## Product
A station that tests how well a seated person moves and senses both arms. Each hand holds a handle on its own motor-driven robot, which moves in one level plane and can guide, load or follow the hand while visual targets are shown.

## Who needs it
- Stroke clinics and movement laboratories, which now score arms by eye.
- Our young company must get its first stations into partner clinics soon. What they teach us must go into later stations without scrapping tools.
- 25 stations a year.

## Hands
- Each hand reaches an oval 680 mm wide and 400 mm deep; the two ovals overlap before the chest.
- Force in any direction: 50 N for five seconds, 15 N continuously.
- Hand speed: 0.9 m/s in any direction.
- Felt mass: at most 1.6 kg in the middle of the oval.
- Position resolved to 0.01 mm and valid at switch-on; hand force measured.
- A user may lean on a handle with 200 N in any direction, and on the table's edge with 300 N. The station must not tip.

## View and seat
- Targets appear within 10 mm of the hands' height.
- The operator can hide the hands, or show them, within seconds.
- Wheelchair space: 750 mm wide, 680 mm high, 700 mm deep.

## Safety
- Emergency stops for user and operator.
- Between moving and fixed parts: 25 mm for fingers, 100 mm for a fist (ISO 13854).
- IEC 60601-1.

## Site
- Indoors; comes through a 900 mm door in parts.
- At most 1,600 mm wide, 1,600 mm deep, 1,900 mm high and 300 kg.
- 230 V, 1,700 W at peak.

## Making
We assemble and test in house. Local and online suppliers offer casting, moulding, machining, sheet work, welding, printing, woodwork, circuit boards, coating and catalogue parts.

---

## Two arms that share one space

The ovals overlap, so both robots must reach past the middle. The felt mass limits what may move.

| Question | Option | Result |
|---|---|---|
| Robot | Cross slides | Two crossbeams at one height collide in the shared area |
| | Two links, motor at the elbow | A 2.4 kg motor travels with the hand; the limit is 1.6 kg |
| | **Parallelogram, both motors fixed** | No motor travels with the hand |
| Drive | Direct | The motor alone must give 18.5 N m |
| | **Toothed belt, 4:1** | A 6.3 N m motor is enough, and the hand can drive it back |
| Image | Flat screen over the arms | At least 160 mm above the hands |
| | Headset | Hides the real hands all the time |
| | **Half-silvered mirror** | Image at the hands, which can be shown or hidden |

The upper link is 370 mm and the forelink 360 mm. A 215 mm crank on the same axle turns the forelink through a parallel link. The shoulders stand 510 mm apart, so the cranks pass with 510 − 2 × 239 = 32 mm between them.

The shoulder turns from −13 to 97° and the crank from −113 to −3°. A third stop keeps the angle between them at 30 to 144.5°. Within these limits each handle covers 760 × 440 mm.

## What each joint must give

The forelink stays parallel to the crank, so each motor faces at most the hand's force times its own link, in every pose.

| Axis | Needed, peak / continuous | Available |
|---|---|---|
| Shoulder | 50 × 0.37 = 18.5 / 5.6 N m | 24 / 8 N m |
| Crank | 50 × 0.36 = 18.0 / 5.4 N m | 24 / 8 N m |

The motors give 6.3 N m at peak and 2.1 N m rated. Times four, less about 5% in the belt, that is 24 and 8 N m. At the motor's peak the 25 mm belt pulls 6.3 / 0.0223 = 283 N. The controller caps the handle at 58 N and each joint at 5 rad/s.

Each hub runs on two 7005 angular contact bearings, 88 mm apart. A 200 N lean at the full 705 mm reach gives 141 N m. If one hub took it all, each bearing would see 1.6 kN, which is within its static rating of several kilonewtons.

An absolute ring on each driven joint reads past the belt's stretch and needs no homing. A 5 mm pin through plate and pulley sets its zero.

## Light links, and lids that close them

The links are 6061-T6, milled to 2 mm walls. A 200 N lean puts at most 200 × 0.337 = 67 N m on the forelink's pocket beside the elbow. With a section modulus of about 810 mm³ that is 83 MPa, against a yield of about 240 MPa.

The same lean twists the upper link with 72 N m. An open channel is soft in twist, so lids are bonded into upper link, crank and parallel link. The closed section then sees 72,000 / (2 × 1,088 × 1) = 33 MPa in the 1 mm lid, and the glue 33 / 9 = 3.7 MPa over its 9 mm lap; that bond has to be tested.

## A handle that reads force and survives a lean

The grip spins on two 6800 bearings below a six-axis sensor in the forelink's head. At the grip's end, 120 mm below the sensor, 58 N give 7 N m; the sensor reads 10. A 200 N lean gives 24 N m; it survives 110. This wide range has coarse steps, so small forces need averaging.

The same lean bends the spindle's 7.8 mm neck with 200 × 0.108 = 21.6 N m, or about 460 MPa. 7075-T6 yields at about 500 MPa and would leave little margin. The spindle is therefore 42CrMo4, hardened and tempered to yield at about 900 MPa, for about 68 g more at the hand.

## Image at hand height

The screen's face is at 1,499 mm and the mirror's upper face at 1,196 mm. The image lies at 2 × 1,196 − 1,499 = 893 mm, and the grip's middle at 890 mm.

A blind slides under the mirror, guided by two rollers. The window is 511 mm deep and the hood has no room to park a blind of that depth clear of it. The blind is therefore 247 mm deep and covers the rear or the front half.

## A frame that passes the door

A one-piece frame would be 1,540 mm wide and 1,363 mm long, too large for the door. Two flat welded side frames are joined by bolted cross beams instead. Ring dowels bring the front robot beam, and the robots on it, back to the same place.

A 300 N load on the table's front corner puts 348 N on one table beam. At the bolt hole, without counting the tube welded into it, that gives 285 N m / 2,400 mm³ = 119 MPa in S235.

The skin is nearly 11 m² of 2 mm sheet. Steel of that thickness would add about 110 kg and break the mass limit, so it is aluminium.

## Pieces at 25 stations a year

No piece gets a mould or die of its own.

| Pieces | Material | Process and what it asks |
|---|---|---|
| Panels, hood, mirror tray | 5052-H32 | Laser, roll, fold; one thickness per piece |
| Frame | S235 tube | Saw, drill in a jig, weld; turned tubes at the bolts |
| Links, housing plates, carriers | 6061-T6 | Mill; pocket corners of 6.5 mm radius in the links |
| Cheeks, end and motor plates | 6061-T6 | Mill from ground plate |
| Hubs, large pulleys | 6061-T6 | Turn; the pulley's teeth are then milled from both faces |
| Axles, pivot pins | 42CrMo4 | Turn; grind the bearing seats |
| Spindle | 42CrMo4, hardened and tempered | Turn from treated bar |
| Sensor adapter | 7075-T6 | Turn |
| Grip, tracks | Acetal | Turn; saw and groove |
| Blind grip | PA12 | Powder printing |
| Table | Phenolic laminate | Rout |

Motors, belts, bearings, encoders, sensors, screen, mirror, supplies, drives and safety relay are bought.

## Power, stops and cables

Mains passes a fused inlet and a medical isolation transformer to the 48 V and 24 V supplies. At peak the motors take about 4 × 345 = 1,380 W. One stop button is on the hood's front, the other on a 5 m lead. Both open two channels, as does a watchdog if the computer's pulses cease for 10 ms.

The upper motors' power and encoder cables rise in separate ducts. The force sensor's lead runs through the forelink, the hollow elbow pin and a tube in the upper link, then in a slack loop round the hub. It has a plug at each end, so it can be replaced.

## Assembly and service

1. Bolt up the frame; fit electronics and ducts.
2. Gauge the bearing seats, pick the preload shims and build each arm on its axle.
3. Stack the housing: lower deck, walls, arm, upper deck. Fit read heads, then guards.
4. Set the robots on their dowels; add table, fascia, screen and mirror tray.
5. Fit grey panels and set the zeros, then fit the white panels that overlap the grey ones.
6. Test earthing and stops, align the image.

A belt change needs one axle plug, the guard, covers, pillars, read-head carrier and bumpers out. The other plug holds the axle meanwhile.

## Check against the brief

| Target | Verdict |
|---|---|
| Oval 680 × 400 mm | Met: 760 × 440 mm |
| 50 N for 5 s | Force met: 24 / 0.37 = 65 N, capped at 58 N; heating to be tested |
| 15 N continuous | Met: 8 / 0.37 = 21.6 N |
| 0.9 m/s | Met: 5 × 0.36 × sin 143.9° = 1.06 m/s at the worst place |
| Felt mass 1.6 kg | To be tested; estimate 0.9 to 1.5 kg in the middle, more at the oval's ends |
| 0.01 mm, valid at switch-on | Resolution met with 26-bit absolute rings: 705 × 2π / 2²⁶ = 0.00007 mm; accuracy to be tested |
| Hand force measured | Met: 58 N at the grip's end use 7 of the sensor's 10 N m |
| 200 N lean | Missed: the spindle's neck holds, at 460 MPa against 900, but a side load at the grip's end twists the forelink, whose lid isn't bonded. The lid must be bonded too, with a hatch for sensor and plug; the whole twist passes there, so the link's top must be thicker above the hatch. How thick, and how the pins under the lid stay within reach, has to be worked out |
| 300 N on table | Met for the beam, at 119 MPa; the screws' hold in the laminate to be tested |
| No tipping | To be tested: with both handles pulled forward and down at full reach and the table loaded, the centre of mass must lie about 220 mm behind the front feet |
| Image within 10 mm | Met: 3 mm; align again after a move |
| Hide or show hands | Missed in part: half the window at a time. A roller blind parked behind the window must replace the rigid one; its room has to be worked out |
| Wheelchair space | Met: 838 × 748 × 792 mm |
| Two emergency stops | Met |
| Gaps to fixed parts | Met for fingers: 25.5 mm under the bulkhead. Met for a fist at rest on the stops: 104 mm from grip to belt guard, and about 100 mm after a hard push, to be tested; if it is less, the third stop must end the fold sooner. From forelink to side panel it is 109 mm; a station 160 mm narrower would leave only 29 mm. From the crank at its −113° stop to the inner cheek it is 35 + 80 × sin 113° = 109 mm, as the cheeks' front edges are cut back by 80 mm at the links' height; straight ones would leave 35 mm. The housing's stiffness with these cheeks is to be tested |
| IEC 60601-1 | To be tested |
| 900 mm door | Met: the roof, the bulkiest piece, is 747 × 812 mm end-on |
| Size | Met: 1,573 wide, 1,403 deep, 1,703 mm high |
| 300 kg | Estimate 268 kg; to be weighed |
| 230 V, 1,700 W | Likely missed with all drives at peak; to be tested. Motors, 24 V loads and screen take 1,380 + 74 + 90 = 1,544 W, which leaves 9% for losses in supplies and transformer. These usually lose more, so the controller must cap the drives' total power; how low has to be worked out |
| 25 a year, changes without scrapped tools | Tools met: no piece has a mould or die of its own. 25 a year, and the first ones soon, aren't shown: lead times and the hours to assemble and test a station have to be worked out |

Two weak spots lie outside these targets. No mechanical stop keeps the two arms apart where their areas overlap. A safety controller that compares all four joint angles must brake both arms with their motors, and then take the torque off, before they trap a hand; how early has to be worked out from their stopping distance, and the hands can then meet less closely. The screen's image is 1,040 mm wide, while the hands together span 1,180 mm. The brief's ovals must therefore be set 40 mm further in, where they span 1,020 mm.

## Trapped hands and a handle that may give way

The model that follows lacks four changes asked for above: arm control, the cap on the drives' total power, the forelink's bonded lid and the roller blind. All four hold up its release, and so does the test of the housing's stiffness.

design.py (build123d, millimetres) builds the pieces and their assembly, and ends with product, the parts list, where each made piece names the folder of its shop programs. Part 1 of 4:

FILE: design.py
"""X runs from the cabinet's back to the user; the user's left arm is at -y."""

import math
from functools import cache

from build123d import *


X, Y, Z = Vector(1, 0, 0), Vector(0, 1, 0), Vector(0, 0, 1)
BOTH = (-1, 1)
PITCH = {3: 0.5, 4: 0.7, 5: 0.8, 6: 1, 8: 1.25, 10: 1.5, 12: 1}
TAP_DRILL = {3: 2.5, 4: 3.3, 5: 4.2, 6: 5, 8: 6.8, 10: 8.5, 12: 11}
CLEAR = {3: 3.4, 4: 4.5, 5: 5.5, 6: 6.6, 8: 9}
CLINCH = {3: (4.2, 6.3, 1.5), 6: (8.7, 11, 4)}  # shank, body, height
LEAD_IN, WASHER_T = 0.5, 1.6
PRESS = {"pivot": 0.026, "hub": 0.028, "grip": 0.08, "dowel": 0.02, "bush": 0.08, "boot": 1.6, "ring": 0.6}  # a seat is so much under what it holds
RIVET_NUT = {6: (9, 12), 8: (11, 16)}  # hole, length
TOOTHED = {4: (4.3, 8, 0.5), 6: (6.4, 11, 0.7), 8: (8.4, 15, 0.8)}  # toothed washers DIN 6798 A: bore, outside, thickness

# ---- Enclosure
SHEET, BEND = 2, 2
HALF = 780  # half the width
STEP = 8  # the grey panels lie this far inside the white ones
GREY = HALF - STEP
CORE = GREY - SHEET  # faces of the frame that carry the panels
SLOPE = 6.2
FALL = math.tan(math.radians(SLOPE))
RIDGE_X, RIDGE_Z = 785, 1703
SEAM_REAR_Z, HOOD_SEAM_Z = 886.5, 1307
CORNER_R, ARC_R, ARC_W = 125, 118.5, 7
WRAP, WRAP_R, WRAP_X, GREY_WRAP_X = 32, 225, 655, 650  # the front edges stay a fist's 100 mm from the forelinks (ISO 13854)
FRONT_HALF = 752  # the bulkhead and the roof's front reach to the rolled sides
GREY_REAR_X, GREY_LOW_Z, GREY_TOP_Z, GREY_CORNER_R = 5.5, 47, 905, 115
NOTCH_X, NOTCH_HALF, NOTCH_H = 385, 159, 32
RETURN = 45  # flanges of roof and back panel
EDGE_X, EDGE_DROP = 23.5, 26  # screws from the rear and the top edge
UPPER_REAR_SCREWS, LOWER_REAR_SCREWS, ROOF_SCREWS = (1213.5, 1485), (190, 546), (147, 632)
SILL_SCREWS, SILL_SCREW_Z, LUG_SCREW_Z = (174, 597), 88, 880
BACK_X, BACK_LOW_Z, BACK_TOP_Z = 8, 165, 900
BACK_SCREWS, ROOF_BACK_SCREWS, ROOF_FRONT_Z = (220, 540, 860), (960, 1400), 1660
KICK_X, KICK_SCREWS = 525, (-600, -250, 250, 600)
FASCIA_X, FASCIA_HALF, FASCIA_TOP_Z, FASCIA_LIP = 655, 766, 879, 14  # over a fist's 100 mm behind the grip's nearest place (ISO 13854)
FASCIA_SCREW_X, FASCIA_SCREWS, FASCIA_NOTCH_HALF, FASCIA_SILL_Z = 634, (-560, 0, 560), 101, 797
BULKHEAD_LOW_Z, BULKHEAD_SCREWS = 1079, (1240, 1460)  # a finger's 25 mm above the links
CLIP_X = 590

# ---- Hood
HOOD_REAR_X, HOOD_FRONT_X, HOOD_LOW_Z = 797, 1360, 1178
HOOD_REAR_R, HOOD_FRONT_R, HOOD_JOINT_Y = 112, 80, 590
BAND_REAR_X, BAND_END_X, BAND_GAP, BAND_TOP_Z, BAND_SCREW_Z = 801, 1265, 6, 1440, 1420
SURROUND_X, SURROUND_R, SURROUND_TOP_Z = 1355, 77, 1395
VIEW_HALF, SURROUND_SCREWS, SURROUND_SCREW_Z = 480, (-560, -190, 190, 560), 1203
WAIST_Y, WAIST_X, WAIST_POST_X = 572, 760, 747
WAIST_WHITE_SCREWS, WAIST_GREY_SCREWS = ((785.5, 1499), (785.5, 1677)), ((780, 1191), (780, 1295))
POST_XS, POST_SCREW_Z = (937.5, 1263), 1531.5
BAR_W, BAR_H, BAR_Z = 20, 30, 1558  # hood bars
REAR_BAR_X, BROW_X = 772, HOOD_FRONT_X - SHEET - BAR_H / 2
BROW_SCREWS, BROW_END_SCREW = (-540, -180, 180, 540), 603
HOOD_ROOF_DROP = 8
SCREEN_X, SCREEN_Z, SCREEN = 1053, 1498, (605, 1066, 35)  # 47 inch, face down
VESA_X, VESA_Y, BRACKET_W, BRACKET_T = 300, 400, 40, 10  # VESA 400 x 300
TRAY_Z, TRAY_T, TRAY_BEND, TRAY_RIM, TRAY_POST_X = 1181, 3, 4, 36, 765
TRAY_TOP = TRAY_Z + TRAY_T
WINDOW_X, WINDOW_HALF = (825, 1336), 500
MIRROR_X, MIRROR_HALF, MIRROR_Z, MIRROR_T = (812, 1343), 557, 1191, 5
TRACK_Y, TRACK_W, TRACK_H, TRACK_SCREW_Y, TRACK_SCREWS = 548, 24, 15, 565, (860, 1080, 1300)
BLIND_X, BLIND_HALF, BLIND_T, BLIND_Z = (830, 1077), 554, 1.5, TRAY_TOP + 1.3
GRIP_X, GRIP_Y, GRIP_L = 913.5, -530, 85
ROLLER, ROLLER_XS, ROLLER_PLAY, ROLLER_Z, GRIP_NECK = (3, 10, 4), (-35, 35), 0.3, -4.5, (54, 9)  # two 623 bearings keep the blind square
EDGE_PAD, EDGE_PAD_XS = (12, 1140, 8), (777, 1342)
PEG_X, PEG_D, PEG_H = 1219, 12, 18
BLIND_TRAVEL = PEG_X - PEG_D / 2 - GRIP_X - GRIP_L / 2

# ---- Frame of steel tube
TUBE, TUBE_WALL, TUBE_R, VENT, CRUSH_D = 40, 3, 5, 5.5, 22
FRAME_Y = 455
LEG_X, LEG_W, LEG_Z = (-6, 854), 60, 52
DECK_Z = LEG_Z + TUBE
FOOT_XS, COLUMN_VENT_Z = (15, 843), 130
FRAME_EARTH_Z, ROBOT_EARTH_Z, WELD_STUD = 200, 940, (14, 3, 13)  # the stud's flange, its height, and its thread M6
RING_DOWEL, RING_DOWEL_SEAT, RING_DOWEL_ROOM = (9, 12, 10), 6, 4.5  # bore, outside, length; pressed so deep, and so much room in the other piece
REAR_COLUMN_X, REAR_COLUMN_TOP = BACK_X + SHEET, 1490
COLUMN_X, COLUMN_W, TOP_RAIL_Z = 385, 80, 1440
HOOD_BEAM_Z, HOOD_BEAM_END = BAR_Z + BAR_H / 2, 1357
TABLE_Z, TABLE_T, TABLE_X, TABLE_HALF, TABLE_R = 760, 12, (620, 1323), 600, 120
TABLE_NOTCH_X, TABLE_NOTCH_HALF = 654, 85
TABLE_BEAM_Z, TABLE_BEAM_END, TABLE_SCREWS = TABLE_Z - TABLE_T - TUBE, 1167, (740, 930, 1120)
FLOOR_BEAM_XS, FLOOR_BOLTS = (120, 505), (-13.5, 13.5)
ROBOT_BEAM_XS, ROBOT_BEAM_H, ROBOT_BEAM_Z = (300, 505), 60, TABLE_Z - TABLE_T
LUG_T = 6
BEAM_HALF = CORE - LUG_T
SILL_PLATE_X, SILL_PLATE_T, SILL_BOLTS = (-42, 25), 5, ((-32, 100), (-32, 124))
FLOOR_HALF = BEAM_HALF - SILL_PLATE_T
COVER_X, COVER_NOSE_X, COVER_LOW_Z, COVER_SCREWS, COVER_SCREW_Z = (530, 846), 851.5, 28, (580, 783), 67

# ---- Linkage
SHOULDER_X, SHOULDER_Y = 620, 255  # the two cranks and parallel links pass with a finger's 25 mm between them
UPPER_L, FORE_L, CRANK_L = 370, 360, 215
POSE = {1: (20, -26.5), -1: (89, -54.5)}  # upper link and crank, from +x, positive outward
# Each handle covers an ellipse of 440 x 760 about x = 1065, y = +-210, and the stops keep its grip over 100 mm from fascia and belt guards
SHOULDER_RANGE, CRANK_RANGE, FOLD_RANGE = (-13, 97), (-113, -3), (30, 144.5)
LOW_Z, LOW_H, HIGH_Z, SHIM_T = 945, 32, 1008, 1
POST_H = HIGH_Z - LOW_Z - SHIM_T
UPPER_W, UPPER_H, PARALLEL_W, PARALLEL_H, FORE_W, CRANK_W = 34, 38, 28, 44, 34, 48
HEAD_W, HEAD_L, HEAD_BLEND, PARALLEL_BOSS = 56, 48, 40, (27, 1.5)
ROOT_D, ROOT_BORE, ROOT_FLOOR, ROOT_SINK_D = 96, 36, 15, 9.5
# The fold stop is a ringed pin under the upper link's root, which runs in a slot in the crank's root; the two roots shut it in
FOLD_STOP_R, STOP_PIN, STOP_PIN_SEAT, STOP_RING, STOP_SLOT = 34, (12, 40), 21, (20, 16), (21.5, 20)  # each of the pairs: across, long or deep
LINK_WALL, POCKET_R, LID_T, LID_SINK, LID_RIM, LID_PLAY = 2, 6.5, 1, 3.5, 1, 0.2
LID_FLANGE, LID_BOND, LID_RELIEF = 11, 0.15, 1.5
# Each link's lid: from, to, link width, screws, pockets.
LIDS = {
    "upper": (44, UPPER_L + UPPER_W / 2 - LID_RIM, UPPER_W, (80, 210, 348), ((86, 207), (213, 345))),
    "parallel": (15, UPPER_L - 15, PARALLEL_W, (20, 185, 350), ((23, 182), (188, 347))),
    "crank": (42, CRANK_L + CRANK_W / 2 - LID_RIM, CRANK_W, (47, 121, 195), ((74, 118), (124, 192))),
    "fore": (LID_RIM - FORE_W / 2, FORE_L, FORE_W, (20, 195, 301), ((23, 192), (233, 298))),
}
# The sensor's lead has a 5 mm plug at each end, which passes the elbow pin and a tube in the upper link
GROOVE_Y, CABLE_EXIT_X, HATCH_D, SLACK = 8, 61, 20, 235
LEAD_TUBE, LEAD_TUBE_X, LEAD_DEPTH, COUPLER, COUPLER_AT = (6, 8), (80, 348), 7.6, (5, 24), (265.5, 14)
# Each link's grooves: from, to, width, depth.
GROOVES = {"upper": [(*xs, d, LEAD_DEPTH + d / 2) for xs, d in zip(((64, 358), LEAD_TUBE_X), LEAD_TUBE)], "fore": [(4, 312, 5, 8.5)]}
PIVOT_BEARING, PIVOT_FLANGE, FLANGE_ROOM, PIVOT_SEAT_Z = (15, 28, 7), (30.5, 1.5), 31, 12  # F6902
PIVOT_SEAT_D = PIVOT_BEARING[1] - PRESS["pivot"]
PIN_HEAD, PIN_BORE, PIN_HOLLOW, PIN_THREAD, PIN_SEAT, PIN_REACH = (19, 3), 6, (10, 54), 12, 9, 24  # M12 x 1
PIVOT_POST_D = 28
PIVOT_SHIM_D = 21  # DIN 988
PIVOT_SPACER, HUB_SPACER, SHIM_SINK = (15, 19), (25, 31), 0.5  # bore and outside of spacer and preload shim, which touch the inner rings only
SENSOR_D, SENSOR_H, SENSOR_PCD, SENSOR_TOP, SENSOR_SINK, ADAPTER_NOSE = 45, 15.7, 34, 27.5, 1.8, 14.4
ADAPTER_TOP, ADAPTER_WEB = SENSOR_TOP - SENSOR_H, 3
HANDLE_BEARING, HANDLE_L, HANDLE_THREAD = (10, 19, 5), 108, 10  # 6800, M10
HANDLE_SEATS, GRIP_BORE, GRIP_GROWTH = (-7, -104), 16.5, 0.3  # lower faces of the two bearings, and room for a warm grip

# ---- Drive stage, measured outward from the link's face on the hub
HUB_BEARING, HUB_BEARING_OUT = (25, 47, 12), 2  # 7005
HUB_SEAT_D = HUB_BEARING[1] - PRESS["hub"]  # N6, for an outer ring that turns
HUB_SHOULDER = HUB_BEARING[2] - HUB_BEARING_OUT
HUB_L, HUB_D, HUB_BORE, HUB_FLANGE, HUB_PILOT, PILOT_H, HUB_PCD = 96, 76, 42, 14, 52, 3, 65
BELT_PITCH, BELT_TEETH, BELT_W, BELT_T, LARGE_TEETH, SMALL_TEETH = 5, 170, 25, 1.7, 112, 28  # HTD 5M
LARGE_R, SMALL_R = (n * BELT_PITCH / (2 * math.pi) - 0.57 for n in (LARGE_TEETH, SMALL_TEETH))
TOOTH_DEPTH, TOOTH_ROOT_R, TOOTH_TIP_R, TOOTH_FLANK = 2.2, 1.6, 0.5, 6  # the HTD 5M groove
PULLEY_W, PULLEY_WEB, PULLEY_RIM_D, PULLEY_WINDOWS = 27, 10, 166, (67, 26)
PULLEY_FACE = HUB_L + PULLEY_WEB
RING_ID, RING_OD, RING_H, RING_PCD = 80, 100, 10, 90
HEAD_GAP, READ_HEAD, READ_HEAD_SCREWS = 0.8, (14, 36, 15), (-13, 13)
READ_HEAD_X = -(RING_OD / 2 + HEAD_GAP + READ_HEAD[0] / 2)
CARRIER_HALF, CARRIER_T, CARRIER_RIM, CARRIER_DOWEL_Y, CARRIER_SCREW_Y, CARRIER_SLOT = 43, 10, 4, 28, 37, 8
CARRIER_BOSS_HALF, CARRIER_LEDGE, CARRIER_PLAY = 21.5, 3.2, 0.3
# A 5 mm pin through plate and pulley holds the shoulder at 45 degrees and the crank at -45, where their encoders are zeroed.
ZERO_PIN_D, ZERO_PIN_R, ZERO_PIN_ANGLE, ZERO_POSE = 5, 74, 90, 45
ENCODER_CABLE_D, P_CLIP = 4, (9, 10, 1.2)  # from the clip's screw to the cable, its width and its thickness
PLATE_CLIP_AT, CHEEK_CLIP_XS, CHEEK_CLIP_Z, CHEEK_EARTH_X = (-75, 62), (-160, -300), 95, -205
STOP_R, STOP_HEAD_D, BUMPER_D, BUMPER_H = 74, 13, 20, 14  # the head of an M8 screw meets the bumpers
SHOULDER_MIDDLE, CRANK_MIDDLE = sum(SHOULDER_RANGE) / 2, sum(CRANK_RANGE) / 2
BUMPER_ANGLE = SHOULDER_RANGE[1] - SHOULDER_MIDDLE + 2 * math.degrees(math.asin((STOP_HEAD_D + BUMPER_D) / 4 / STOP_R))
PLATE_IN, PLATE_T, PLATE_HALF, PLATE_REAR = PULLEY_FACE + 16, 15, 98, -346
HOUSING_H = HIGH_Z + UPPER_H - LOW_Z + 2 * PLATE_IN
LOCKNUT_H, NUT_COLLAR, PLUG_D, PLUG_NOSE, PLUG_SHIM_D, PLUG_FLANGE, PLUG_PCD = 7, (25.1, 32, 5), 22, (14, 12), 20, (54, 6), 40
WALL_T, CHEEK_Y, CHEEK_X, CHEEK_SCREWS, CHEEK_DOWEL_X = 12, 89, (-343, -105), (-325, -225, -125), -175
CHEEK_FRONT = -185  # the cheeks' front edge at the links' height, a fist's 100 mm from the crank
END_PLATE_X, END_PLATE_HALF, END_PLATE_SCREWS = -337, 73, (-40, 40)
MOUNT_YS, WALL_SCREW_SINK = (-60, 60), 6.5
MOTOR_X, MOTOR_FLANGE, MOTOR_PCD, MOTOR_PILOT, MOTOR_L, MOTOR_SHAFT = -240.7, 84, 100, 80, 119, (19, 40)  # IEC 60072 flange FF100
SLIDE, SLIDE_T, SLIDE_SCREWS, SLIDE_TRAVEL = (130, 144), 10, (90, 124), 10
GUARD_T, GUARD_X, GUARD_SCREWS, WINDOW_RIM = 1.5, -102, (-75, -20), 60
PILLAR_H, FRONT_PILLARS, REAR_PILLARS = 55, ((-90, 84), (-96, 22)), ((-321, -30), (-321, 30), (-112, 0))

# ---- Electrics
BAY_Z, BAY_T, BAY_X, BAY_HALF, BAY_SCREW_Y = DECK_Z + TUBE, 2, (BACK_X + SHEET + 1, 524), 420, 402
BAY_TOP = BAY_Z + BAY_T
TRANSFORMER_AT, TRANSFORMER = (180, -300), (200, 100)
EARTH_AT, PANEL_EARTH_AT, BOND_X, BOND_Y = (190, -180), (-380, 290), 250, 404
HOOD_BOND_AT, HOOD_EARTH_Y, EARTH_LUG_L, EARTH_LUG_T = (320, -340), -380, 14, 0.8
# Each unit: size, screw pattern, places.
UNITS = {
    "Motor supply": ((127, 278, 83.5), (70, 230), [(440, -251)]),
    "Logic supply": ((130, 98, 38), (80, 50), [(305, -158)]),
    "Safety relay": ((76, 45, 111), (60, 0), [(200, 80)]),
    "Servo drive": ((130, 32, 110), (100, 0), [(400, y) for y in (-90, -40, 10, 60)]),
    "Real-time computer": ((300, 240, 90), (240, 180), [(310, 255)]),
}
BOARD_AT, BOARD, BOARD_HOLES, STANDOFF_H, HEADER_H = (225, -30), (130, 110, 1.6), (120, 100), 8, 9
BOARD_PLUGS = {"J1": (-54, -32), "J2": (-54, -10), "J3": (-54, 34), "J4": (-22, 46), "J5": (54, -33), "J6": (54, -11), "J7": (54, 11), "J8": (54, 33),
               "J9": (10, -46), "J10": (-54, 14)}
INLET_AT, INLET, INLET_SCREWS = (-310, 300), (28, 48, 60), (-20, 20)  # IEC 60320 C14
FAN_AT, FAN, FAN_SCREWS = (0, 420), (120, 25), 105
SOCKETS_AT = ((230, 300), (290, 300))
STOP_AT, RESET_AT, BUTTON_HOLE = (550, 1275), (560, 1095), 22.5  # the stop on the hood's front, the reset on the right wall
STOP_SOCKET_AT, DESK_STOP_AT, DESK_STOP = (560, 300), (850, 700), (68, 68, 52)
DUCT_W, DUCT_D, DUCT_Z, TAPE = 38, 30, (300, 1400), (25, 1)


def top_z(x):
    return RIDGE_Z - abs(x - RIDGE_X) * FALL


def seam_z(x):
    return SEAM_REAR_Z - x * FALL


def hood_seam_z(x):
    return HOOD_SEAM_Z + (x - RIDGE_X) * FALL


def polar(radius, degrees, z=0):
    return Vector(radius * math.cos(math.radians(degrees)), radius * math.sin(math.radians(degrees)), z)


def circle_of(pcd, count, first, z):
    return [polar(pcd / 2, first + 360 * k / count, z) for k in range(count)]


def pattern_of(spans, z, x=0, y=0):
    return sorted({(x + i * spans[0] / 2, y + j * spans[1] / 2, z) for i in BOTH for j in BOTH})


def facing(point, way):
    return Location(Plane(origin=point, z_dir=way))


CORNER_CENTRE = Vector(CORNER_R, top_z(CORNER_R) - CORNER_R / math.cos(math.radians(SLOPE)))
ROOF_POINTS = [(x, top_z(x) - EDGE_DROP) for x in ROOF_SCREWS] + [(EDGE_X, z) for z in UPPER_REAR_SCREWS]
HOOD_ROOF_POINTS = [(x, top_z(x) - EDGE_DROP) for x in POST_XS]
HOOD_ROOF_X = WAIST_POST_X + SHEET
HOOD_ROOF_PLACE = Pos(HOOD_ROOF_X + 3, 0, top_z(RIDGE_X) - (HOOD_ROOF_X + 3 - RIDGE_X) * FALL - HOOD_ROOF_DROP) * Rot(0, SLOPE, 0)
WAIST_POST_Y = WAIST_Y - BAR_W / 2
POST_Y = CORE - BAR_W / 2
BAR_XS = (REAR_BAR_X, *POST_XS, BROW_X)
MOUNT_XS = [x - SHOULDER_X for x in ROBOT_BEAM_XS]


# ---------------------------------------------------------------- sketches and features


def outline(*corners):
    """A face through corners (u, v), or (u, v, radius) where they are round."""
    points, turns = [Vector(c[0], c[1]) for c in corners], []
    for k, (corner, point) in enumerate(zip(corners, points)):
        radius = corner[2] if len(corner) > 2 else 0
        back, ahead = (points[k - 1] - point).normalized(), (points[(k + 1) % len(points)] - point).normalized()
        half = math.radians(back.get_angle(ahead)) / 2
        crown = point + (back + ahead).normalized() * (radius / math.sin(half) - radius) if radius else None
        turns.append((point + back * (radius / math.tan(half)), crown, point + ahead * (radius / math.tan(half))))
    with BuildSketch() as sketch:
        with BuildLine():
            for k, (start, crown, end) in enumerate(turns):
                if (start - turns[k - 1][2]).length > 1e-6:
                    Line(turns[k - 1][2], start)
                if crown is not None:
                    ThreePointArc(start, crown, end)
        make_face()
    return sketch.sketch


def panel(u0, u1, v0, v1, radius=0):
    return outline((u0, v0, radius), (u1, v0, radius), (u1, v1, radius), (u0, v1, radius))


def folded(thickness, *corners):
    """The section of a bent sheet from its outer face; the metal lies to the left of the way."""
    points, other = [Vector(c[0], c[1]) for c in corners], []
    lefts = [Z.cross((b - a).normalized()) for a, b in zip(points, points[1:])]
    for k, corner in enumerate(corners):
        before, after = lefts[max(k - 1, 0)], lefts[min(k, len(lefts) - 1)]
        point = points[k] + (before + after) * (thickness / (1 + before.dot(after)))
        radius = corner[2] - math.copysign(thickness, before.cross(after).Z) if len(corner) > 2 else 0
        other.append((point.X, point.Y, radius))
    return outline(*corners, *other[::-1])


def along_x(sketch, x0, x1, mode=Mode.ADD):
    extrude(Plane.YZ.offset(x0) * sketch, amount=x1 - x0, dir=X, mode=mode)


def along_y(sketch, y0, y1, mode=Mode.ADD):
    extrude(Plane.XZ.offset(-y0) * sketch, amount=y1 - y0, dir=Y, mode=mode)


def along_z(sketch, z0, z1, mode=Mode.ADD):
    extrude(Plane.XY.offset(z0) * sketch, amount=z1 - z0, dir=Z, mode=mode)


def turned(*corners):
    """Revolves a half section of (radius, z) corners about z."""
    revolve(Plane.XZ * outline(*corners), Axis.Z)


def flange(start, end, inward, way, depth, thickness=SHEET, radius=BEND):
    """A square flange with its bend; start and end lie where the two outer faces would meet."""
    outer = radius + thickness
    section = outline((outer, 0), (0, 0, outer), (0, depth), (thickness, depth), (thickness, thickness, radius), (outer, thickness))
    run = Vector(end) - Vector(start)
    extrude(Plane(origin=start, x_dir=inward, z_dir=inward.cross(way)) * section, amount=run.length, dir=run.normalized())


def boss(d, points, way, height, mode=Mode.ADD):
    with Locations(*[facing(p, way) for p in points]):
        Cylinder(d / 2, height, align=(Align.CENTER, Align.CENTER, Align.MIN), mode=mode)


def drill(d, points, way, depth):
    boss(d, points, way, depth, Mode.SUBTRACT)


def tap(size, points, way, depth):
    """A blind thread, drilled three pitches deeper."""
    drill(size, points, way, depth)
    drill(TAP_DRILL[size], points, way, depth + 3 * PITCH[size])


def ream(d, points, way, depth):
    """A blind dowel hole, with the drilled hole under it."""
    drill(d, points, way, depth)
    drill(d - 0.2, points, way, depth + 1)


def seat(d, points, way, depth):
    """A fitted bore with its lead-in."""
    drill(d, points, way, depth)
    with Locations(*[facing(p, way) for p in points]):
        Cone(d / 2 + LEAD_IN, d / 2, LEAD_IN, align=(Align.CENTER, Align.CENTER, Align.MIN), mode=Mode.SUBTRACT)


def hexagon(flats, z0, z1, mode=Mode.ADD):
    with BuildSketch() as sketch:
        RegularPolygon(flats / 2, 6, major_radius=False)
    along_z(sketch.sketch, z0, z1, mode)


def tube_section(width, height, u=0, v=0):
    with BuildSketch() as sketch:
        with Locations((u, v)):
            RectangleRounded(width, height, TUBE_R)
            RectangleRounded(width - 2 * TUBE_WALL, height - 2 * TUBE_WALL, TUBE_R - TUBE_WALL, mode=Mode.SUBTRACT)
    return sketch.sketch


def slots(length, width, places):
    with BuildSketch() as sketch:
        with Locations(*places):
            SlotOverall(length, width)
    return sketch.sketch


def side_holes(d, points):
    """Holes through whatever lies at (x, z), from side to side."""
    drill(d, [(x, -HALF - 1, z) for x, z in points], Y, 2 * HALF + 2)


def mirrored(part):
    with BuildPart() as other:
        add(part.mirror(Plane.XZ))
    return other.part


# ---------------------------------------------------------------- cabinet


def wrapped_side(rear_x, y, wrap_x, radius):
    """Plan of a left side panel: flat, then rolled in toward the front."""
    reach = radius * math.tan(math.radians(WRAP / 2))
    tip = Vector(wrap_x + reach, -y) + polar(reach + SHEET, WRAP)
    return folded(SHEET, (rear_x, -y), (wrap_x + reach, -y, radius), (tip.X, tip.Y))


@cache
def make_upper_side_left():
    with BuildPart() as side:
        along_z(wrapped_side(0, HALF, WRAP_X, WRAP_R), seam_z(RIDGE_X) - 1, RIDGE_Z + 1)
        along_y(outline((0, seam_z(0)), (RIDGE_X, seam_z(RIDGE_X)), (RIDGE_X, RIDGE_Z), (0, top_z(0), CORNER_R)), -HALF - 1, 0, Mode.INTERSECT)
        with BuildSketch() as arc:
            SlotArc(CenterArc(CORNER_CENTRE, ARC_R, 97, 82, mode=Mode.PRIVATE), ARC_W)
        along_y(arc.sketch, -HALF - 1, 0, Mode.SUBTRACT)
        side_holes(CLEAR[6], ROOF_POINTS)
        side_holes(5, [(1, SEAM_REAR_Z + 7)])  # the nick at the seam's rear end
    return side.part


def make_upper_side_right():
    with BuildPart() as side:
        add(mirrored(make_upper_side_left()))
        side_holes(BUTTON_HOLE, [RESET_AT])
    return side.part


@cache
def make_lower_side_left():
    low, high = GREY_LOW_Z, GREY_LOW_Z + NOTCH_H
    notch = [(NOTCH_X - NOTCH_HALF, low, 15), (NOTCH_X - NOTCH_HALF + NOTCH_H, high, 35), (NOTCH_X + NOTCH_HALF - NOTCH_H, high, 35), (NOTCH_X + NOTCH_HALF, low, 15)]
    with BuildPart() as side:
        along_z(wrapped_side(GREY_REAR_X, GREY, GREY_WRAP_X, WRAP_R - STEP), low, GREY_TOP_Z)
        along_y(outline((GREY_REAR_X, low, GREY_CORNER_R), *notch, (RIDGE_X, low), (RIDGE_X, GREY_TOP_Z), (GREY_REAR_X, GREY_TOP_Z)), -HALF, 0, Mode.INTERSECT)
        side_holes(CLEAR[6], [(EDGE_X, z) for z in LOWER_REAR_SCREWS] + [(x, SILL_SCREW_Z) for x in SILL_SCREWS])
        side_holes(CLEAR[6], [(x, LUG_SCREW_Z) for x in ROBOT_BEAM_XS])
    return side.part


def make_lower_side_right():
    return mirrored(make_lower_side_left())


def make_corner_rib():
    """Bonded behind the arc slot, where the roof has no flange; origin at the corner's centre."""
    first, last = 93, 183
    with BuildPart() as rib:
        with BuildSketch():
            Circle(CORNER_R - 0.5)
            Circle(CORNER_R - 25, mode=Mode.SUBTRACT)
            add(outline((0, 0), *[tuple(polar(2 * CORNER_R, a))[:2] for a in (first, (first + last) / 2, last)]), mode=Mode.INTERSECT)
        extrude(amount=SHEET)
    return rib.part


def make_panel_clip():
    """Hooks the white side over the grey one's top edge."""
    jog = STEP + 0.3
    with BuildPart() as clip:
        along_x(folded(SHEET, (0, 55), (0, 17, BEND + SHEET), (jog, 17 - jog, BEND), (jog, -15)), -30, 30)
    return clip.part


def make_roof():
    """The white back and roof, rolled over the corner."""
    inner, edge = HALF - SHEET, HALF - 2 * SHEET - BEND
    front, nose = WAIST_POST_X, WAIST_POST_X - 6
    up_slope = Vector(math.cos(math.radians(SLOPE)), 0, math.sin(math.radians(SLOPE)))
    with BuildPart() as roof:
        along_y(folded(SHEET, (front, ROOF_FRONT_Z - 20), (front, top_z(front), BEND + SHEET), (0, top_z(0), CORNER_R), (0, seam_z(0))), -edge, edge)
        with BuildSketch() as plan:
            add(panel(-WRAP_R, WRAP_X + WRAP_R - 6, -edge, edge, WRAP_R - 6))
            add(panel(nose, RIDGE_X, -HALF, HALF), mode=Mode.SUBTRACT)
            add(panel(0, RIDGE_X, -FRONT_HALF, FRONT_HALF))
        along_z(plan.sketch, 0, RIDGE_Z, Mode.INTERSECT)
        for s in BOTH:
            flange((0, s * inner, seam_z(0)), (0, s * inner, CORNER_CENTRE.Y - 8), -s * Y, X, RETURN)
            flange((CORNER_R, s * inner, top_z(CORNER_R)), (WRAP_X - 8, s * inner, top_z(WRAP_X - 8)), -s * Y, Y.cross(up_slope), RETURN)
        side_holes(CLINCH[6][0], ROOF_POINTS)
        drill(CLEAR[6], [(0, s * FRAME_Y, z) for s in BOTH for z in ROOF_BACK_SCREWS], X, SHEET)
        drill(CLEAR[6], [(front, s * WAIST_POST_Y, ROOF_FRONT_Z) for s in BOTH], -X, SHEET)
        along_x(slots(120, 5, [(140 * i, 1300 + 14 * k) for i in (-1, 0, 1) for k in range(6)]), 0, SHEET, Mode.SUBTRACT)
    return roof.part


def make_back_panel():
    """With the inlet, the fan's grille and the sockets."""
    edge, tongue = CORE - SHEET - BEND, FRAME_Y + 25
    shape = [(tongue, DECK_Z + 4, 5), (tongue, BACK_LOW_Z, 5), (edge, BACK_LOW_Z), (edge, BACK_TOP_Z)]
    grille = [(2 * math.sqrt(54**2 - v**2), v) for v in range(-45, 46, 9)]
    with BuildPart() as back:
        along_x(outline(*shape, *[(-c[0], *c[1:]) for c in shape[::-1]]), BACK_X, BACK_X + SHEET)
        for s in BOTH:
            flange((BACK_X, s * CORE, BACK_LOW_Z), (BACK_X, s * CORE, BACK_TOP_Z), -s * Y, X, RETURN - BACK_X)
        side_holes(CLINCH[6][0], [(EDGE_X, z) for z in LOWER_REAR_SCREWS])
        drill(CLEAR[6], [(BACK_X, s * FRAME_Y, z) for s in BOTH for z in BACK_SCREWS], X, SHEET)
        drill(BUTTON_HOLE, [(BACK_X, *p) for p in (*SOCKETS_AT, STOP_SOCKET_AT)], X, SHEET)
        drill(4, [(BACK_X, *PANEL_EARTH_AT)], X, SHEET)
        drill(CLINCH[3][0], [(BACK_X, INLET_AT[0] + y, INLET_AT[1]) for y in INLET_SCREWS], X, SHEET)
        drill(CLEAR[4], [(BACK_X, y, z) for y, z, _ in pattern_of((FAN_SCREWS, FAN_SCREWS), 0, *FAN_AT)], X, SHEET)
        with BuildSketch() as openings:
            with Locations(INLET_AT):
                RectangleRounded(INLET[0] + 0.6, INLET[1] + 0.6, 2)
            for length, v in grille:
                add(slots(length, 5, [(FAN_AT[0], FAN_AT[1] + v)]))
        along_x(openings.sketch, BACK_X, BACK_X + SHEET, Mode.SUBTRACT)
    return back.part


KICK_POINTS = [(y, z) for y in KICK_SCREWS for z in (DECK_Z + TUBE / 2, ROBOT_BEAM_Z + ROBOT_BEAM_H / 2)]


def make_kick_panel():
    """Closes the electronics bay behind the user's knees."""
    top = ROBOT_BEAM_Z + ROBOT_BEAM_H - 15
    with BuildPart() as kick:
        with BuildSketch() as face:
            add(panel(2 - FLOOR_HALF, FLOOR_HALF - 2, DECK_Z + 4, top, 3))
            for s in BOTH:
                add(panel(s * FRAME_Y - 23, s * FRAME_Y + 23, TABLE_BEAM_Z - 3, top + 10, 3), mode=Mode.SUBTRACT)
        along_x(face.sketch, KICK_X, KICK_X + SHEET)
        drill(CLEAR[6], [(KICK_X, *p) for p in KICK_POINTS], X, SHEET)
    return kick.part


def make_fascia():
    """Stands on the table, with its top edge turned back; the lower drives' round guards fill its two notches."""
    front, bend = FASCIA_X + SHEET, BEND + SHEET
    with BuildPart() as fascia:
        along_y(folded(SHEET, (FASCIA_SCREW_X - 10, TABLE_Z), (front, TABLE_Z, bend), (front, FASCIA_TOP_Z, bend), (front - FASCIA_LIP, FASCIA_TOP_Z)), -FASCIA_HALF, FASCIA_HALF)
        for y in (-SHOULDER_Y, SHOULDER_Y):
            along_x(panel(y - FASCIA_NOTCH_HALF, y + FASCIA_NOTCH_HALF, FASCIA_SILL_Z, LOW_Z, 8), front - FASCIA_LIP, front, Mode.SUBTRACT)
        drill(CLEAR[4], [(FASCIA_SCREW_X, y, TABLE_Z) for y in FASCIA_SCREWS], Z, SHEET)
        drill(4, [(FASCIA_SCREW_X, -FRAME_Y, TABLE_Z)], Z, SHEET)  # for its earth stud
    return fascia.part


def make_bulkhead():
    """The hood's dark rear wall; it also hides the upper drives."""
    with BuildPart() as wall:
        along_x(panel(-FRONT_HALF, FRONT_HALF, BULKHEAD_LOW_Z, HOOD_BEAM_Z - 3, 5), WAIST_POST_X - SHEET, WAIST_POST_X)
        drill(CLEAR[6], [(WAIST_POST_X, s * WAIST_POST_Y, z) for s in BOTH for z in BULKHEAD_SCREWS], -X, SHEET)
    return wall.part


COVER_HALF = LEG_W / 2 + 0.2 + SHEET


@cache
def make_leg_cover_left():
    """A channel whose outer cheek runs on and is rolled round the leg's end."""
    top, r, nose = DECK_Z + SHEET, COVER_HALF, COVER_NOSE_X
    with BuildPart() as cover:
        along_x(folded(SHEET, (r, COVER_LOW_Z), (r, top, BEND + SHEET), (-r, top, BEND + SHEET), (-r, COVER_LOW_Z)), *COVER_X)
        along_z(outline((COVER_X[1], -26), (875, -26, 26), (875, 26, 26), (COVER_X[1], 26)), DECK_Z, top)
        along_z(folded(SHEET, (COVER_X[1], -r), (nose + r, -r, r), (nose + r, r, r), (nose - 1, r)), COVER_LOW_Z, DECK_Z - 4)
        side_holes(CLEAR[6], [(x, COVER_SCREW_Z) for x in COVER_SCREWS])
    return cover.part


def make_leg_cover_right():
    return mirrored(make_leg_cover_left())


# ---------------------------------------------------------------- hood


@cache
def make_hood_side_left():
    waist, front = WAIST_Y + SHEET + STEP, HOOD_FRONT_X + 1
    plan = folded(SHEET, (WAIST_X, -waist), (HOOD_REAR_X, -waist, BEND), (HOOD_REAR_X, -HALF, HOOD_REAR_R), (HOOD_FRONT_X, -HALF, HOOD_FRONT_R), (HOOD_FRONT_X, -HOOD_JOINT_Y))
    view = outline((WAIST_X, hood_seam_z(WAIST_X)), (front, hood_seam_z(front)), (front, top_z(front)), (RIDGE_X, RIDGE_Z), (WAIST_X, top_z(WAIST_X)))
    with BuildPart() as side:
        along_z(plan, HOOD_LOW_Z, RIDGE_Z + 1)
        along_y(view, -HALF - 1, 0, Mode.INTERSECT)
        side_holes(CLEAR[6], [*WAIST_WHITE_SCREWS, *HOOD_ROOF_POINTS, *[(x, POST_SCREW_Z) for x in POST_XS]])
        drill(CLEAR[6], [(HOOD_FRONT_X, -BROW_END_SCREW, BAR_Z)], -X, SHEET)
    return side.part


def make_hood_side_right():
    return mirrored(make_hood_side_left())


@cache
def make_hood_band_left():
    waist, tab = WAIST_Y + SHEET, POST_XS[1] + 13
    view = outline((WAIST_X, HOOD_LOW_Z), (BAND_END_X, HOOD_LOW_Z), (BAND_END_X, SURROUND_TOP_Z + 5, 3), (tab, SURROUND_TOP_Z + 5), (tab, BAND_TOP_Z), (WAIST_X, BAND_TOP_Z))
    with BuildPart() as band:
        along_z(folded(SHEET, (WAIST_X, -waist), (BAND_REAR_X, -waist, BEND), (BAND_REAR_X, -GREY, HOOD_REAR_R), (tab, -GREY)), HOOD_LOW_Z, BAND_TOP_Z)
        along_y(view, -HALF, 0, Mode.INTERSECT)
        side_holes(CLEAR[6], WAIST_GREY_SCREWS)
        side_holes(CLEAR[6], [(x, BAND_SCREW_Z) for x in POST_XS])
    return band.part


def make_hood_band_right():
    return mirrored(make_hood_band_left())


def make_viewing_surround():
    """The grey front, rolled round both corners."""
    start, sill = BAND_END_X + BAND_GAP, TRAY_Z + TRAY_RIM
    with BuildPart() as front:
        along_z(folded(SHEET, (start, -GREY), (SURROUND_X, -GREY, SURROUND_R), (SURROUND_X, GREY, SURROUND_R), (start, GREY)), HOOD_LOW_Z, SURROUND_TOP_Z)
        along_x(panel(-VIEW_HALF, VIEW_HALF, sill, RIDGE_Z, 60), start, HOOD_FRONT_X, Mode.SUBTRACT)
        drill(CLEAR[6], [(SURROUND_X, y, SURROUND_SCREW_Z) for y in SURROUND_SCREWS], -X, SHEET)
        drill(BUTTON_HOLE, [(SURROUND_X, *STOP_AT)], -X, SHEET)
    return front.part


def make_hood_front():
    """Its lower edge is turned in above the user's brow."""
    low, lip, half = hood_seam_z(HOOD_FRONT_X), VIEW_HALF - 10, HOOD_JOINT_Y - 1
    with BuildPart() as front:
        with BuildSketch() as face:
            add(panel(-half, half, low, top_z(HOOD_FRONT_X)))
            add(panel(-lip - 3, lip + 3, low, low + BEND + SHEET), mode=Mode.SUBTRACT)
            for s in BOTH:
                add(panel(s * (lip + 1.5) - 1.5, s * (lip + 1.5) + 1.5, low, low + 7, 1), mode=Mode.SUBTRACT)
        along_x(face.sketch, HOOD_FRONT_X - SHEET, HOOD_FRONT_X)
        flange((HOOD_FRONT_X, -lip, low), (HOOD_FRONT_X, lip, low), Z, -X, 20)
        drill(CLEAR[6], [(HOOD_FRONT_X, y, BAR_Z) for y in BROW_SCREWS], -X, SHEET)
    return front.part


def make_hood_roof():
    """Drawn level, with its top face at z = 0 and its rear at x = 0."""
    on_slope = lambda x, z: (HOOD_ROOF_PLACE.inverse() * Pos(x, 0, z)).position
    rear, front = (on_slope(x, top_z(x) - HOOD_ROOF_DROP).X for x in (HOOD_REAR_X + 5, HOOD_FRONT_X - 3))
    inner, bend, waist = HALF - SHEET, SHEET + BEND, WAIST_Y + 6
    half = [(bend, waist), (rear, waist, 2), (rear, inner - bend, HOOD_REAR_R - 5), (front - bend, inner - bend, HOOD_FRONT_R - 6)]
    with BuildPart() as roof:
        along_z(outline(*half, *[(c[0], -c[1], *c[2:]) for c in half[::-1]]), -SHEET, 0)
        for s in BOTH:
            flange((rear + HOOD_REAR_R + 2, s * inner, 0), (front - HOOD_FRONT_R, s * inner, 0), -s * Y, -Z, RETURN - HOOD_ROOF_DROP)
        flange((0, -545, 0), (0, 545, 0), X, -Z, 20)
        flange((front, -HOOD_JOINT_Y, 0), (front, HOOD_JOINT_Y, 0), -X, -Z, 14)
        side_holes(CLINCH[6][0], [(p.X, p.Z) for p in (on_slope(*q) for q in HOOD_ROOF_POINTS)])
    return roof.part


def hood_bar(half, width=BAR_W):
    """Lies along y under the hood beams; origin in its middle."""
    along_y(panel(-width / 2, width / 2, -BAR_H / 2, BAR_H / 2), -half, half)
    tap(8, [(0, s * FRAME_Y, BAR_H / 2) for s in BOTH], -Z, 22)


def screen_bar(half):
    hood_bar(half)
    drill(CLEAR[6], [(0, s * VESA_Y / 2, BAR_H / 2) for s in BOTH], -Z, BAR_H)
    for s in BOTH:
        tap(8, [(0, s * half, 0)], -s * Y, 18)


def make_cross_bar():
    with BuildPart() as bar:
        screen_bar(CORE - BAR_W)
    return bar.part


def make_rear_bar():
    with BuildPart() as bar:
        screen_bar(WAIST_Y - BAR_W)
        tap(6, [(0, HOOD_EARTH_Y, BAR_H / 2)], -Z, 14)  # for the hood's earth lead
    return bar.part


def make_brow_bar():
    with BuildPart() as bar:
        hood_bar(BROW_END_SCREW + 12, BAR_H)
        tap(6, [(BAR_H / 2, y, 0) for y in (*BROW_SCREWS, -BROW_END_SCREW, BROW_END_SCREW)], -X, 14)
    return bar.part


def make_hood_post():
    """Hangs the mirror tray from a cross bar."""
    with BuildPart() as post:
        along_z(panel(-BAR_H / 2, BAR_H / 2, -BAR_W / 2, BAR_W / 2), TRAY_TOP, HOOD_BEAM_Z)
        side_holes(CLEAR[8], [(0, BAR_Z)])
        side_holes(6, [(0, POST_SCREW_Z), (0, BAND_SCREW_Z)])
        tap(6, [(0, 0, TRAY_TOP)], Z, 12)
    return post.part


def make_waist_post():
    """Joins hood side, band, bulkhead and roof."""
    with BuildPart() as post:
        along_z(panel(WAIST_POST_X, HOOD_REAR_X, -BAR_W / 2, BAR_W / 2), TRAY_TOP, 1688)
        side_holes(CLEAR[8], [(REAR_BAR_X, BAR_Z)])
        side_holes(6, WAIST_WHITE_SCREWS + WAIST_GREY_SCREWS)
        tap(6, [(WAIST_POST_X, 0, z) for z in (*BULKHEAD_SCREWS, ROOF_FRONT_Z)], X, 12)
        tap(6, [(TRAY_POST_X, 0, TRAY_TOP)], Z, 12)
    return post.part


def make_screen_bracket():
    """Carries the screen's VESA 400 x 300 pattern."""
    with BuildPart() as bracket:
        along_x(panel(-BRACKET_W / 2, BRACKET_W / 2, 0, BRACKET_T), REAR_BAR_X - 15, POST_XS[1] + 15)
        drill(6, [(x, 0, 0) for x in BAR_XS[:3]], Z, BRACKET_T)
        drill(CLEAR[6], [(SCREEN_X + s * VESA_X / 2, 0, 0) for s in BOTH], Z, BRACKET_T)
    return bracket.part


TRAY_POST_POINTS = [(x, s * y, TRAY_Z) for s in BOTH for x, y in ((TRAY_POST_X, WAIST_POST_Y), *[(x, POST_Y) for x in POST_XS])]
TRACK_POINTS = [(x, s * TRACK_SCREW_Y, TRAY_Z) for s in BOTH for x in TRACK_SCREWS]


def make_mirror_tray():
    """The hood's floor, with the window under the mirror and the slot in which the blind's rollers run."""
    bend, front = TRAY_T + TRAY_BEND, SURROUND_X - SHEET
    half = [(WAIST_POST_X + bend, WAIST_Y - 1), (BAND_REAR_X + 4, WAIST_Y - 1, 3), (BAND_REAR_X + 4, CORE - 1, HOOD_REAR_R - 3), (front - bend, CORE - 1, SURROUND_R - 5)]
    with BuildPart() as tray:
        with BuildSketch(Plane.XY.offset(TRAY_Z)):
            add(outline(*[(c[0], -c[1], *c[2:]) for c in half], *half[::-1]))
            add(panel(*WINDOW_X, -WINDOW_HALF, WINDOW_HALF, 4), mode=Mode.SUBTRACT)
            add(slots(2 * ROLLER_XS[1] + ROLLER[1] + BLIND_TRAVEL + 3, ROLLER[1] + ROLLER_PLAY, [(GRIP_X + (BLIND_TRAVEL + 3) / 2, GRIP_Y)]), mode=Mode.SUBTRACT)
        extrude(amount=TRAY_T, dir=Z)
        flange((WAIST_POST_X, -545, TRAY_Z), (WAIST_POST_X, 545, TRAY_Z), X, Z, TRAY_RIM, TRAY_T, TRAY_BEND)
        flange((front, -685, TRAY_Z), (front, 685, TRAY_Z), -X, Z, TRAY_RIM, TRAY_T, TRAY_BEND)
        drill(CLEAR[6], TRAY_POST_POINTS, Z, TRAY_T)
        drill(CLEAR[4], TRACK_POINTS, Z, TRAY_T)
        drill(4, [(PEG_X, GRIP_Y, TRAY_Z)], Z, TRAY_T)
        drill(CLINCH[6][0], [(front, y, SURROUND_SCREW_Z) for y in SURROUND_SCREWS], -X, TRAY_T)
    return tray.part


TRACK_L = 510
TRACK_GROOVES = [(BLIND_Z - TRAY_TOP, BLIND_T + 0.5, BLIND_HALF + 2.5 - TRACK_Y), (MIRROR_Z - TRAY_TOP, MIRROR_T + 0.3, MIRROR_HALF + 1 - TRACK_Y)]  # floor, height, depth


def make_track():
    """One groove for the blind and one for the mirror's edge."""
    with BuildPart() as track:
        with BuildSketch() as section:
            add(panel(0, TRACK_W, 0, TRACK_H))
            for floor, height, depth in TRACK_GROOVES:
                add(panel(0, depth, floor, floor + height), mode=Mode.SUBTRACT)
        along_x(section.sketch, -TRACK_L / 2, TRACK_L / 2)
        drill(4, [(x - TRACK_SCREWS[1], TRACK_SCREW_Y - TRACK_Y, 0) for x in TRACK_SCREWS], Z, TRACK_H)
    return track.part

def make_blind():
    """Slides under the mirror and hides the hands."""
    top, bend = BLIND_Z + BLIND_T, 2 * BLIND_T
    with BuildPart() as blind:
        along_z(panel(BLIND_X[0] + bend, BLIND_X[1] - bend, -BLIND_HALF, BLIND_HALF, 3), BLIND_Z, top)
        for x, inward in zip(BLIND_X, (X, -X)):
            flange((x, 8 - WINDOW_HALF, top), (x, WINDOW_HALF - 8, top), inward, -Z, 10, BLIND_T, BLIND_T)
        drill(CLEAR[3], [(GRIP_X + x, GRIP_Y, BLIND_Z) for x in ROLLER_XS], Z, BLIND_T)
    return blind.part


def make_blind_grip():
    """Origin on the blind's underside."""
    shoulder, step, low = TRAY_Z - 0.7 - BLIND_Z, 1153 - BLIND_Z, 1143 - BLIND_Z
    with BuildPart() as grip:
        along_y(panel(-GRIP_L / 2, GRIP_L / 2, step, shoulder), -15, 15)
        along_y(outline((-37.5, step), (-37.5, low, 8), (37.5, low, 8), (37.5, step)), -15, 15)
        for s in BOTH:
            face = (s * 14.25 - 0.75, s * 14.25 + 0.75)
            along_y(panel(-37.5, 37.5, step - 1, shoulder - 6), *face, Mode.SUBTRACT)
            along_y(panel(-21, 21, shoulder - 9.5, shoulder - 6), *face)
            along_y(panel(-31, 31, low + 4, low + 5.5), *face, Mode.SUBTRACT)
        drill(3, [(x, -15, low) for x in (-24, -9.5, 9.5, 24)], Y, 30)
        along_z(slots(*GRIP_NECK, [(0, 0)]), shoulder, -0.3)
        boss(7, [(x, 0, shoulder) for x in ROLLER_XS], Z, ROLLER_Z - shoulder)
        drill(4, [(x, 0, ROLLER_Z) for x in ROLLER_XS], -Z, 8)  # for heat-set inserts M3
    return grip.part


def make_table():
    """Its notches lie behind the fascia, and open the lower drives to a key from below."""
    with BuildPart() as table:
        along_z(outline((TABLE_X[0], -TABLE_HALF), (TABLE_X[1], -TABLE_HALF, TABLE_R), (TABLE_X[1], TABLE_HALF, TABLE_R), (TABLE_X[0], TABLE_HALF)), TABLE_Z - TABLE_T, TABLE_Z)
        for y in (-SHOULDER_Y, SHOULDER_Y):
            along_z(panel(KICK_X, TABLE_NOTCH_X, y - TABLE_NOTCH_HALF, y + TABLE_NOTCH_HALF, 10), TABLE_Z - TABLE_T, TABLE_Z, Mode.SUBTRACT)
        under = [(x, s * FRAME_Y, TABLE_Z - TABLE_T) for x in TABLE_SCREWS for s in BOTH]
        drill(4, under, Z, 9.3)
        drill(TAP_DRILL[4], under, Z, 10.5)
        drill(4, [(FASCIA_SCREW_X, y, TABLE_Z) for y in FASCIA_SCREWS], -Z, TABLE_T)
    return table.part


# ---------------------------------------------------------------- frame: tubes about y = 0, cross beams about x = 0

LEG_BOLTS = [(x, y, LEG_Z) for x in FLOOR_BEAM_XS for y in FLOOR_BOLTS]
HOOD_BEAM_BOLTS = [(x, 0, HOOD_BEAM_Z) for x in BAR_XS]
FLOOR_BEAM_BOLTS = [(0, s * FRAME_Y + y, DECK_Z) for s in BOTH for y in FLOOR_BOLTS]
ROBOT_BEAM_BOLTS = [(0, s * y, ROBOT_BEAM_Z) for s in BOTH for y in (FRAME_Y, *[SHOULDER_Y + m for m in MOUNT_YS])]


def crush_tube(length):
    """Welded through a beam, so that its bolt can't draw the walls together; the welds fill the chamfers and are dressed flush."""
    bore, r, groove = CLEAR[8] / 2, CRUSH_D / 2, 3
    turned((bore, 0), (r - groove, 0), (r, groove), (r, length - groove), (r - groove, length), (bore, length))


def make_crush_tube():
    with BuildPart() as tube:
        crush_tube(TUBE)
    return tube.part


def make_long_crush_tube():
    with BuildPart() as tube:
        crush_tube(ROBOT_BEAM_H)
    return tube.part


def locating_tube(length, d, depth):
    """A crush tube whose upper end takes a ring dowel; that seat is reamed after welding."""
    crush_tube(length)
    floor, bore = length - depth, CLEAR[8] / 2
    seat(d, [(0, 0, length)], -Z, depth)
    with Locations(facing((0, 0, floor), -Z)):
        Cone(d / 2, bore, 0.9, align=(Align.CENTER, Align.CENTER, Align.MIN), mode=Mode.SUBTRACT)


def make_locating_tube():
    with BuildPart() as tube:
        locating_tube(TUBE, RING_DOWEL[1], RING_DOWEL_ROOM)
    return tube.part


def make_long_locating_tube():
    with BuildPart() as tube:
        locating_tube(ROBOT_BEAM_H, RING_DOWEL[1] - PRESS["dowel"], RING_DOWEL_SEAT)
    return tube.part


def make_leg():
    with BuildPart() as leg:
        along_x(tube_section(LEG_W, TUBE, 0, LEG_Z + TUBE / 2), *LEG_X)
        drill(RIVET_NUT[8][0], [(x, 0, LEG_Z) for x in FOOT_XS], Z, TUBE_WALL)
        drill(CRUSH_D, LEG_BOLTS, Z, TUBE)
        for s in BOTH:
            drill(RIVET_NUT[6][0], [(x, s * LEG_W / 2, COVER_SCREW_Z) for x in COVER_SCREWS], -s * Y, TUBE_WALL)
    return leg.part


def make_rear_column():
    with BuildPart() as column:
        along_z(tube_section(TUBE, TUBE, REAR_COLUMN_X + TUBE / 2), DECK_Z, REAR_COLUMN_TOP)
        drill(RIVET_NUT[6][0], [(REAR_COLUMN_X, 0, z) for z in BACK_SCREWS + ROOF_BACK_SCREWS], X, TUBE_WALL)
    return column.part


def make_main_column():
    with BuildPart() as column:
        along_z(tube_section(COLUMN_W, TUBE, COLUMN_X + COLUMN_W / 2), DECK_Z, HOOD_BEAM_Z)
        drill(VENT, [(COLUMN_X, 0, COLUMN_VENT_Z)], X, TUBE_WALL)
    return column.part


def make_rail():
    """Ties the two columns at the waist and at the top; its underside at z = 0."""
    with BuildPart() as rail:
        along_x(tube_section(TUBE, TUBE, 0, TUBE / 2), REAR_COLUMN_X + TUBE, COLUMN_X)
        drill(CRUSH_D, [(ROBOT_BEAM_XS[0], 0, 0)], Z, TUBE)
        drill(VENT, [(COLUMN_X - 30, 0, 0)], Z, TUBE_WALL)
    return rail.part


def make_table_beam():
    with BuildPart() as beam:
        along_x(tube_section(TUBE, TUBE, 0, TABLE_BEAM_Z + TUBE / 2), COLUMN_X + COLUMN_W, TABLE_BEAM_END)
        drill(CRUSH_D, [(ROBOT_BEAM_XS[1], 0, TABLE_BEAM_Z)], Z, TUBE)
        drill(CLEAR[4], [(x, 0, TABLE_BEAM_Z) for x in TABLE_SCREWS], Z, TUBE)
        drill(13, [(x, 0, TABLE_BEAM_Z) for x in TABLE_SCREWS], Z, TUBE_WALL)
    return beam.part


def make_hood_beam():
    with BuildPart() as beam:
        along_x(tube_section(TUBE, TUBE, 0, HOOD_BEAM_Z + TUBE / 2), COLUMN_X - 10, HOOD_BEAM_END)
        drill(CRUSH_D, HOOD_BEAM_BOLTS, Z, TUBE)
    return beam.part


def make_floor_beam():
    with BuildPart() as beam:
        along_y(tube_section(TUBE, TUBE, 0, DECK_Z + TUBE / 2), -FLOOR_HALF, FLOOR_HALF)
        drill(CRUSH_D, FLOOR_BEAM_BOLTS, Z, TUBE)
        drill(RIVET_NUT[6][0], [(0, s * BAY_SCREW_Y, BAY_Z) for s in BOTH], -Z, TUBE_WALL)
        drill(RIVET_NUT[6][0], [(TUBE / 2, y, DECK_Z + TUBE / 2) for y in KICK_SCREWS], -X, TUBE_WALL)
    return beam.part


def make_robot_beam():
    middle = ROBOT_BEAM_Z + ROBOT_BEAM_H / 2
    with BuildPart() as beam:
        along_y(tube_section(TUBE, ROBOT_BEAM_H, 0, middle), -BEAM_HALF, BEAM_HALF)
        drill(CRUSH_D, ROBOT_BEAM_BOLTS, Z, ROBOT_BEAM_H)
        drill(RIVET_NUT[6][0], [(TUBE / 2, y, middle) for y in KICK_SCREWS], -X, TUBE_WALL)
    return beam.part


SILL_POINTS = [(beam + x, z) for beam in FLOOR_BEAM_XS for x, z in SILL_BOLTS]


def make_sill():
    """Shows in the side panel's notch; it is screwed on, so that the frame comes apart into flat weldments."""
    with BuildPart() as sill:
        along_y(panel(FLOOR_BEAM_XS[0] + SILL_PLATE_X[0], SILL_SCREWS[1] + 20, 70, BAY_Z + 7, 5), 0, LUG_T)
        side_holes(6, [(x, SILL_SCREW_Z) for x in SILL_SCREWS] + SILL_POINTS)
    return sill.part


def make_sill_plate():
    with BuildPart() as plate:
        along_y(panel(*SILL_PLATE_X, DECK_Z - 7, BAY_Z + 7, 5), 0, SILL_PLATE_T)
        side_holes(CLEAR[6], SILL_BOLTS)
    return plate.part


def make_panel_lug():
    with BuildPart() as lug:
        along_y(panel(-27, 27, ROBOT_BEAM_Z - 7, LUG_SCREW_Z + 15, 5), 0, LUG_T)
        side_holes(6, [(0, LUG_SCREW_Z)])
    return lug.part


# ---------------------------------------------------------------- links: origin on the first pivot, underside at z = 0


def head_shape(inset):
    """The forelink's head, within its walls."""
    start, half = FORE_L - HEAD_L + inset, HEAD_W / 2 - inset
    return outline((start, -half, POCKET_R), (FORE_L + half, -half, half), (FORE_L + half, half, half), (start, half, POCKET_R))


def lid_shape(link, play):
    start, end, width = LIDS[link][:3]
    half = width / 2 - LID_RIM - play
    first, last = (half if link == "fore" else POCKET_R), (half if link in ("upper", "crank") else POCKET_R)
    with BuildSketch() as shape:
        add(outline((start + play, -half, first), (end - play, -half, last), (end - play, half, last), (start + play, half, first)))
        if link == "fore":
            add(head_shape(LID_RIM + play))
    return shape.sketch


def hollow(link, height, face_z):
    """Lid recess, pockets and lid threads, cut from the face at face_z."""
    width, screws, pockets = LIDS[link][2:]
    way = -1 if face_z else 1
    along_z(lid_shape(link, 0), face_z, face_z + way * LID_SINK, Mode.SUBTRACT)
    for x0, x1 in pockets:
        along_z(panel(x0, x1, LINK_WALL - width / 2, width / 2 - LINK_WALL, POCKET_R), face_z, face_z + way * (height - LINK_WALL), Mode.SUBTRACT)
    tap(3, [(x, 0, face_z + way * LID_SINK) for x in screws], way * Z, 6)


def cable_grooves(link, face_z):
    for start, end, width, depth in GROOVES[link]:
        along_z(slots(end - start + width, width, [((start + end) / 2, GROOVE_Y)]), face_z, abs(face_z - depth), Mode.SUBTRACT)


def root(height, face_z):
    """Pilot, dowel and six screws for the hub, which lies on the face at face_z."""
    way = -Z if face_z else Z
    drill(ROOT_BORE, [(0, 0, 0)], Z, height)
    seat(HUB_PILOT, [(0, 0, face_z)], way, PILOT_H + 0.5)
    drill(CLEAR[5], circle_of(HUB_PCD, 6, 30, 0), Z, height)
    drill(ROOT_SINK_D, circle_of(HUB_PCD, 6, 30, height - face_z), -way, height - ROOT_FLOOR)
    ream(4, [(HUB_PCD / 2, 0, face_z)], way, 6.5)
